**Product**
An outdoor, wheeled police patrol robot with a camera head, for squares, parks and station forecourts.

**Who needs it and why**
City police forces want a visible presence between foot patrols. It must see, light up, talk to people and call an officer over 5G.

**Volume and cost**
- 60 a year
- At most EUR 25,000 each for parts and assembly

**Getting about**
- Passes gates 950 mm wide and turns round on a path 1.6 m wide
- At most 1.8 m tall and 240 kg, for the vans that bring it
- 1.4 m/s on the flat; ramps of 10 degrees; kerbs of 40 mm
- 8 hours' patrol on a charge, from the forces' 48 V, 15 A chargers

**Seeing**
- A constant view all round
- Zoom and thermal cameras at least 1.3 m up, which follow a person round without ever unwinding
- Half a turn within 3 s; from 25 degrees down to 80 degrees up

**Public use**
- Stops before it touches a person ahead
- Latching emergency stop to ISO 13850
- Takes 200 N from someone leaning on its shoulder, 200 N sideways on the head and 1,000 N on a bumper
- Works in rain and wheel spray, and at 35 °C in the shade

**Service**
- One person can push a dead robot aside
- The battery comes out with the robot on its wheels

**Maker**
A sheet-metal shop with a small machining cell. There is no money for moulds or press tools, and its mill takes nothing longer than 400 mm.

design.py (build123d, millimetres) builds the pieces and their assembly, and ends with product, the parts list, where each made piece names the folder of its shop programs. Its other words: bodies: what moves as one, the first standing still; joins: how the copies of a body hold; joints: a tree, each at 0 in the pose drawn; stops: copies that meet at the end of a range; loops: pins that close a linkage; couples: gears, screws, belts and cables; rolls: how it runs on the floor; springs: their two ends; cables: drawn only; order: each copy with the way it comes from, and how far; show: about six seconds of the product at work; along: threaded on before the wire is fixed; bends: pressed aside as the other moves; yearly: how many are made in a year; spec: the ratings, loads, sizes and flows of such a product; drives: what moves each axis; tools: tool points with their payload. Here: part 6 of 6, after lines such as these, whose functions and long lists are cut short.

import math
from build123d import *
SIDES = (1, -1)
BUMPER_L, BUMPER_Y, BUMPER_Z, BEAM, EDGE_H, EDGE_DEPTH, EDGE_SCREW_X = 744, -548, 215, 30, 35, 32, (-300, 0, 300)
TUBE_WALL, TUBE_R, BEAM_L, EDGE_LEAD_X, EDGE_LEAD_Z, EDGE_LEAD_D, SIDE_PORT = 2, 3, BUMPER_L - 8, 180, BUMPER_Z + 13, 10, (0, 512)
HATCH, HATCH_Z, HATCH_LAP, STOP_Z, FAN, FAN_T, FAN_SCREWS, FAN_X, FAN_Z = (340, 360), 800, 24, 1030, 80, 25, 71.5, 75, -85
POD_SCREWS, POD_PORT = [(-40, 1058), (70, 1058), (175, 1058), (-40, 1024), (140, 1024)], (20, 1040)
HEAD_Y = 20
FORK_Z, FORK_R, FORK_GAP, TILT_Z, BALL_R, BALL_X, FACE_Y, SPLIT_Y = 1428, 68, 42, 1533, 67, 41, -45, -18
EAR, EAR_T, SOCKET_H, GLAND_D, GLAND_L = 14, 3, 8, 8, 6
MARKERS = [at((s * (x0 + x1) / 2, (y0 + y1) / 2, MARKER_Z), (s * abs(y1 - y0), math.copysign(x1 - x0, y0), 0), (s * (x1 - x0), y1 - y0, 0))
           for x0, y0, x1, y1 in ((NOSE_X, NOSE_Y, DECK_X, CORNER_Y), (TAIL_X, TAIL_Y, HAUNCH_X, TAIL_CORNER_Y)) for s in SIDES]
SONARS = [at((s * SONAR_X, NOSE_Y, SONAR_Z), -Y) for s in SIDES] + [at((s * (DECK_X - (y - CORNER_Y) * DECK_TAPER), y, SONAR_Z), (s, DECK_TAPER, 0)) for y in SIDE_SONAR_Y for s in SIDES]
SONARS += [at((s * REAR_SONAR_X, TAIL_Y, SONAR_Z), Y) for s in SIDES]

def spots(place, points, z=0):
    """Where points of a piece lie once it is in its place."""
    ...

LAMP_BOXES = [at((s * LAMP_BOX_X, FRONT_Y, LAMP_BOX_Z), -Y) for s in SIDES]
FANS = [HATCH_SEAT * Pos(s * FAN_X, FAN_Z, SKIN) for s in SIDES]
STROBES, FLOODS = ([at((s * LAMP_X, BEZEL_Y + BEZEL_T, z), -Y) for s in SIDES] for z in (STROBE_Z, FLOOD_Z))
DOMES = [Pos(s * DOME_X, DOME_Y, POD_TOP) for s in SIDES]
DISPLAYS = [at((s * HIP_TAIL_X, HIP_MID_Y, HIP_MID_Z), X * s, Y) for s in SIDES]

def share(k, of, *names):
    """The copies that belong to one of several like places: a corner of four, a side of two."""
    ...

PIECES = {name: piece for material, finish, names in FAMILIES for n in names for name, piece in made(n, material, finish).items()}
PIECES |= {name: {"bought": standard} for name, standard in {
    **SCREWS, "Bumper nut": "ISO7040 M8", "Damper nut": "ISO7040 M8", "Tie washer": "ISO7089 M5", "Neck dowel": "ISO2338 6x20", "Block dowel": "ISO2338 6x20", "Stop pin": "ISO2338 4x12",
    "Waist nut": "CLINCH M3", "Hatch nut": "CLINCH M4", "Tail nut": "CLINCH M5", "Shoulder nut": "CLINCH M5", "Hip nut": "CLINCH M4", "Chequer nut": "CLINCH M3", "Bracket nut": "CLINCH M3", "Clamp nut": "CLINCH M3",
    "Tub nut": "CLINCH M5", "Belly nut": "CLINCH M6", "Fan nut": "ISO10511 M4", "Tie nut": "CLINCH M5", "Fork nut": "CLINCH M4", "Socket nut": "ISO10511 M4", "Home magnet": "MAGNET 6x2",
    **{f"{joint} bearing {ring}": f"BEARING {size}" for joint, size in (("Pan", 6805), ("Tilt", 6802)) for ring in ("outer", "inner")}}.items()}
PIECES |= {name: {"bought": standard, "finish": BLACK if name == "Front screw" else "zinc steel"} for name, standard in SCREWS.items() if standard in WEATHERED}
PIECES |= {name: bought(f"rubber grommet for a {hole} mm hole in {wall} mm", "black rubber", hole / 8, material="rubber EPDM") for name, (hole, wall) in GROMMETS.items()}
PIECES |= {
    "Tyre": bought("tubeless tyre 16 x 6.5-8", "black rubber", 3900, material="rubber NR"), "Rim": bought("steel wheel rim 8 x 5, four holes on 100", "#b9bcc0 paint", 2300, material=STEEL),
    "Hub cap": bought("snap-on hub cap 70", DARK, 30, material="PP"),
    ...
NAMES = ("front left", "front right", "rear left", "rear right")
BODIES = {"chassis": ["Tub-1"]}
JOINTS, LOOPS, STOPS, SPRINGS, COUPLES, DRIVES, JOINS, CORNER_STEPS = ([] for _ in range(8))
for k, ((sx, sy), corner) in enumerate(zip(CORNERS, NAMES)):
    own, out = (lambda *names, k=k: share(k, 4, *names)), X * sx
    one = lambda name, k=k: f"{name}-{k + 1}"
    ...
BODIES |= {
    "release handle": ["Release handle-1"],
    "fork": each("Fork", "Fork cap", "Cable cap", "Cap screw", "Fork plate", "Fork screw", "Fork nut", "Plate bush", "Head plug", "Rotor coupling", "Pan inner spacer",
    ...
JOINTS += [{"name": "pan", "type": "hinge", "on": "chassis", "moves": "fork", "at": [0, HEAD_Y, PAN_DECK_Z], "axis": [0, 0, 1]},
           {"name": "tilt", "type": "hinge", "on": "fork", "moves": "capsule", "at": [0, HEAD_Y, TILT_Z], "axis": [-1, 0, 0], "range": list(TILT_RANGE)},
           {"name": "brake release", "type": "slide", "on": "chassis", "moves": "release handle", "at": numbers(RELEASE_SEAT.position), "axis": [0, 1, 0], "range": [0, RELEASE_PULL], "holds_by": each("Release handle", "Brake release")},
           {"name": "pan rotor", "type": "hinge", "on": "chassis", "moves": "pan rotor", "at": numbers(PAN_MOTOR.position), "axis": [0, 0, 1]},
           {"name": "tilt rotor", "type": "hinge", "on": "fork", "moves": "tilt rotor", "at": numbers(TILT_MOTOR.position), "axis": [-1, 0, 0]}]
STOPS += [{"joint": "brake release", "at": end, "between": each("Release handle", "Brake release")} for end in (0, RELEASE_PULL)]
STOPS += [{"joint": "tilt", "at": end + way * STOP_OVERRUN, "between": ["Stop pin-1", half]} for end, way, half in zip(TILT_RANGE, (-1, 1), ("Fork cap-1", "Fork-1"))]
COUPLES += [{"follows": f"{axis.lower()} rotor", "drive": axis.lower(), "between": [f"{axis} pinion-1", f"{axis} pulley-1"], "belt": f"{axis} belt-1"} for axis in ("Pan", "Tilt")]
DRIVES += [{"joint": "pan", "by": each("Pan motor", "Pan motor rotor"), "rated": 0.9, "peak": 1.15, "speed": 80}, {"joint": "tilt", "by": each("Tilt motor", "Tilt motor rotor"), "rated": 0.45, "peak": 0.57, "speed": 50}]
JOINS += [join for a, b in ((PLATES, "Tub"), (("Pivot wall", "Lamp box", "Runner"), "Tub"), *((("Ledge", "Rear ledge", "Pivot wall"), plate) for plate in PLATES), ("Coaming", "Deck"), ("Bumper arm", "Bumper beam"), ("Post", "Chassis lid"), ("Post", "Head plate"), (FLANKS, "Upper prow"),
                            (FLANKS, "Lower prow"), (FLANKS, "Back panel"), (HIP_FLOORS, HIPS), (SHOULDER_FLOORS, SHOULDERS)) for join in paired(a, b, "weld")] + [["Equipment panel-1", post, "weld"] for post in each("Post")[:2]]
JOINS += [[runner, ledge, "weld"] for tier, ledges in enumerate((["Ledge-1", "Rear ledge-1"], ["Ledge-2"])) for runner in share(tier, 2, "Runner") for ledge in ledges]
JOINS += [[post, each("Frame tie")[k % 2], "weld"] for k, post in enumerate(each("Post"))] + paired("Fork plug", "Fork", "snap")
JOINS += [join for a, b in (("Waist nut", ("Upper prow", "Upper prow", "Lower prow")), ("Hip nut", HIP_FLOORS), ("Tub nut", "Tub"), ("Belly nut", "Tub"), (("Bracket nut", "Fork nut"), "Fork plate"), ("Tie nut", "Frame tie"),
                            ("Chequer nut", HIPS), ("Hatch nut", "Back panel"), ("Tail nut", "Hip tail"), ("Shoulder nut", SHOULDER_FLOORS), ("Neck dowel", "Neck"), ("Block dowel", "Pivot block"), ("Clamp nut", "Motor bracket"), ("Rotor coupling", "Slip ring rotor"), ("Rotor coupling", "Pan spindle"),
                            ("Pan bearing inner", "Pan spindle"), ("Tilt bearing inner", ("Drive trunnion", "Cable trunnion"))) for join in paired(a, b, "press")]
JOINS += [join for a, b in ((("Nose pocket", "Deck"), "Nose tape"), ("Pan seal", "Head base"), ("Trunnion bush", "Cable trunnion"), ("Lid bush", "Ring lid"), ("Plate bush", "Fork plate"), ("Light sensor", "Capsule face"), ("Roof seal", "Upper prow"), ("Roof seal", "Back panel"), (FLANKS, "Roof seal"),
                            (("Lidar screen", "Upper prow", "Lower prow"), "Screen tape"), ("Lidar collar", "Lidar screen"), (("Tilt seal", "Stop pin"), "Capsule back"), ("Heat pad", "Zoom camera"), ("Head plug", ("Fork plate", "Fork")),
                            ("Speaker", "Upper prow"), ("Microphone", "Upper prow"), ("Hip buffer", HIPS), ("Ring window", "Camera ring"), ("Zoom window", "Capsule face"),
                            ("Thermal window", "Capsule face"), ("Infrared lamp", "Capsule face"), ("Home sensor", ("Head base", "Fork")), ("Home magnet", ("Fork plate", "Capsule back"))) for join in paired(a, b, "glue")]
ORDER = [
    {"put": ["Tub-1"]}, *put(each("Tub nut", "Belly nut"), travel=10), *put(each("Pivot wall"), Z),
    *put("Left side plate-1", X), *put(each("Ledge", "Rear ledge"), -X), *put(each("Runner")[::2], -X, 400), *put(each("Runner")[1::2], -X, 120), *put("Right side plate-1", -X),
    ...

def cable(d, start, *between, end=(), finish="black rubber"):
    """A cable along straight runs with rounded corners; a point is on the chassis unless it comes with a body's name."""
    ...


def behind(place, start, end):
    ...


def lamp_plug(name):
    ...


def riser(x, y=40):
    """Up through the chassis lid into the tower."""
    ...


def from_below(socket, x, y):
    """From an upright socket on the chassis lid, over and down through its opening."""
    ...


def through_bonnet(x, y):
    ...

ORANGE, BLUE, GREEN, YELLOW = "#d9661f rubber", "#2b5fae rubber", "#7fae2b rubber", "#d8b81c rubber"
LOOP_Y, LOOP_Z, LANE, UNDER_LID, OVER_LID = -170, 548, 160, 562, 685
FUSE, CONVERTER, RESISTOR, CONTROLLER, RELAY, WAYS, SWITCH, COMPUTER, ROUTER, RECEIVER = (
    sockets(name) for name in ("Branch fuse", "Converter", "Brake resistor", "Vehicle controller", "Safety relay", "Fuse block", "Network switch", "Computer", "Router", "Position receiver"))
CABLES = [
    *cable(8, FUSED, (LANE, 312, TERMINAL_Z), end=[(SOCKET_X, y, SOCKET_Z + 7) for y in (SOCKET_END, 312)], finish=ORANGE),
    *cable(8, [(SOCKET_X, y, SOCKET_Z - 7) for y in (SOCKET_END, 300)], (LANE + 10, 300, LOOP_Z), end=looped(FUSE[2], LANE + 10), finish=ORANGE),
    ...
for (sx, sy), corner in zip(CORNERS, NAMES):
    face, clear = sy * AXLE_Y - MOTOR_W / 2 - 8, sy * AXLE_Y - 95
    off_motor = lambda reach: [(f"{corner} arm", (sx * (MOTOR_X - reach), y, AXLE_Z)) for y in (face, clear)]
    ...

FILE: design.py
for k, s in enumerate(SIDES):
    through_side = lambda dy, dz: [(s * x, SIDE_PORT[0] + dy, SIDE_PORT[1] + dz) for x in (290, 170)]
    out_of_pod = lambda dy, dz: [(s * x, POD_PORT[0] + dy, POD_PORT[1] + dz) for x in (185, 125)]
    CABLES += [
        *cable(3, behind(SONARS[k], 22, 70), *through_bonnet(s * 3.5, 3.5), (s * 30, -260, UNDER_LID), end=from_below(CONTROLLER[3 + s], s * 24, 62)),
        *(c for n, dy, dz, inlet in ((2, -5, 0, 1), (4, 5, 0, 2), (6, 0, -5, 3))
          for c in cable(3, behind(SONARS[n + k], 22, 85), *through_side(dy, dz), end=from_below(CONTROLLER[10 + s * inlet], s * (28 + 5 * inlet), 62))),
        *cable(3, behind(MARKERS[k], GLAND_L, 50), *through_bonnet(s * 3.5, -3.5), *riser(s * 20, 20), end=lamp_plug("markers")),
        *cable(3, behind(MARKERS[2 + k], GLAND_L, 40), *through_side(0, 5), *riser(s * 38, 45), end=lamp_plug("markers")),
        *cable(4, behind(LAMP_BOXES[k], GLAND_L, 70), (s * 120, -280, 545), *riser(s * 42, 55), end=lamp_plug("headlamps")),
        *cable(4, behind(DISPLAYS[k] * Pos(-1.8, 0), GLAND_L, 170), (s * 40, 30, 860), end=lamp_plug("displays")),
        *cable(3, behind(DISPLAYS[k] * Pos(2.2, 0), GLAND_L, 170), (56 + 30 * s, 75, OVER_LID + 20), end=COMPUTER[4], finish=BLUE),
        *cable(3, spots(FANS[k], [(0, FAN / 2), (0, FAN / 2 + 30)], 12), (s * 40, 90, 806), end=WAYS[6]),
        *cable(4, behind(STROBES[k], 22, 138), *out_of_pod(0, 5), (s * 60, 40, 960), end=lamp_plug("red" if s > 0 else "blue")),
        *cable(4, behind(FLOODS[k], 22, 138), *out_of_pod(0, -5), (s * 50, 40, 950), end=lamp_plug("flood")),
        *(c for dy, z, unit in ((-5, 930, RECEIVER), (5, 1010, ROUTER)) for c in cable(3, behind(DOMES[k] * Pos(0, dy / 3), 14, 50), *out_of_pod(dy, 0), (s * 125, -160, POD_PORT[1]), (s * 75, -195, z), end=unit[1 + s]))]

product = {
    "name": "Wheeled police patrol robot",
    "yearly": 60,
    "pieces": PIECES, "bodies": BODIES, "joins": JOINS, "joints": JOINTS, "loops": LOOPS, "stops": STOPS, "springs": SPRINGS, "couples": COUPLES, "drives": DRIVES,
    "bends": [[f"Splash curtain-{k}", f"{name}-{k}"] for k in range(1, 5) for name in ("Gearbox", "Arm stud")] + [share(k, 4, "Bump rubber", "Spring retainer") for k in range(4)],
    "rolls": {"along": [0, -1, 0], "wheels": [[f"{corner} wheel", f"Tyre-{k + 1}"] for k, corner in enumerate(NAMES)]},
    "tools": [{"on": "Capsule face-1", "at": [0, HEAD_Y + FACE_Y, TILT_Z], "payload_kg": 0}],
    "cables": CABLES,
    "order": ORDER,
    "show": [{"move": {"roll": 700}, "seconds": 1.8}, {"light": True, "seconds": 0.4}, {"move": {"pan": 70, "tilt": -25}, "seconds": 1}, {"move": {"pan": -110, "tilt": 60}, "seconds": 1.6},
             {"move": {"pan": 0, "tilt": 0, "roll": 0}, "seconds": 1.6}],
    "spec": {"size": [830, None, 1600], "grams": 210000, "volts": 48, "run_hours": 8,
             # A passer-by leans on a shoulder or pushes the head; the bumper meets a wall; a wheel gives its peak torque.
             "loads": [{"on": "Left shoulder-1", "newtons": 200, "way": [0, 0, -1], "at": [300, 50, 1110]}, {"on": "Fork-1", "newtons": 200, "way": [-1, 0, 0], "at": [FORK_R, HEAD_Y, TILT_Z - 20]},
                       {"on": "Bumper beam-1", "newtons": 1000, "way": [0, 1, 0], "at": [0, BUMPER_Y - BEAM / 2, BUMPER_Z]}, {"joint": "front left wheel", "newton_metres": 170}]},
}
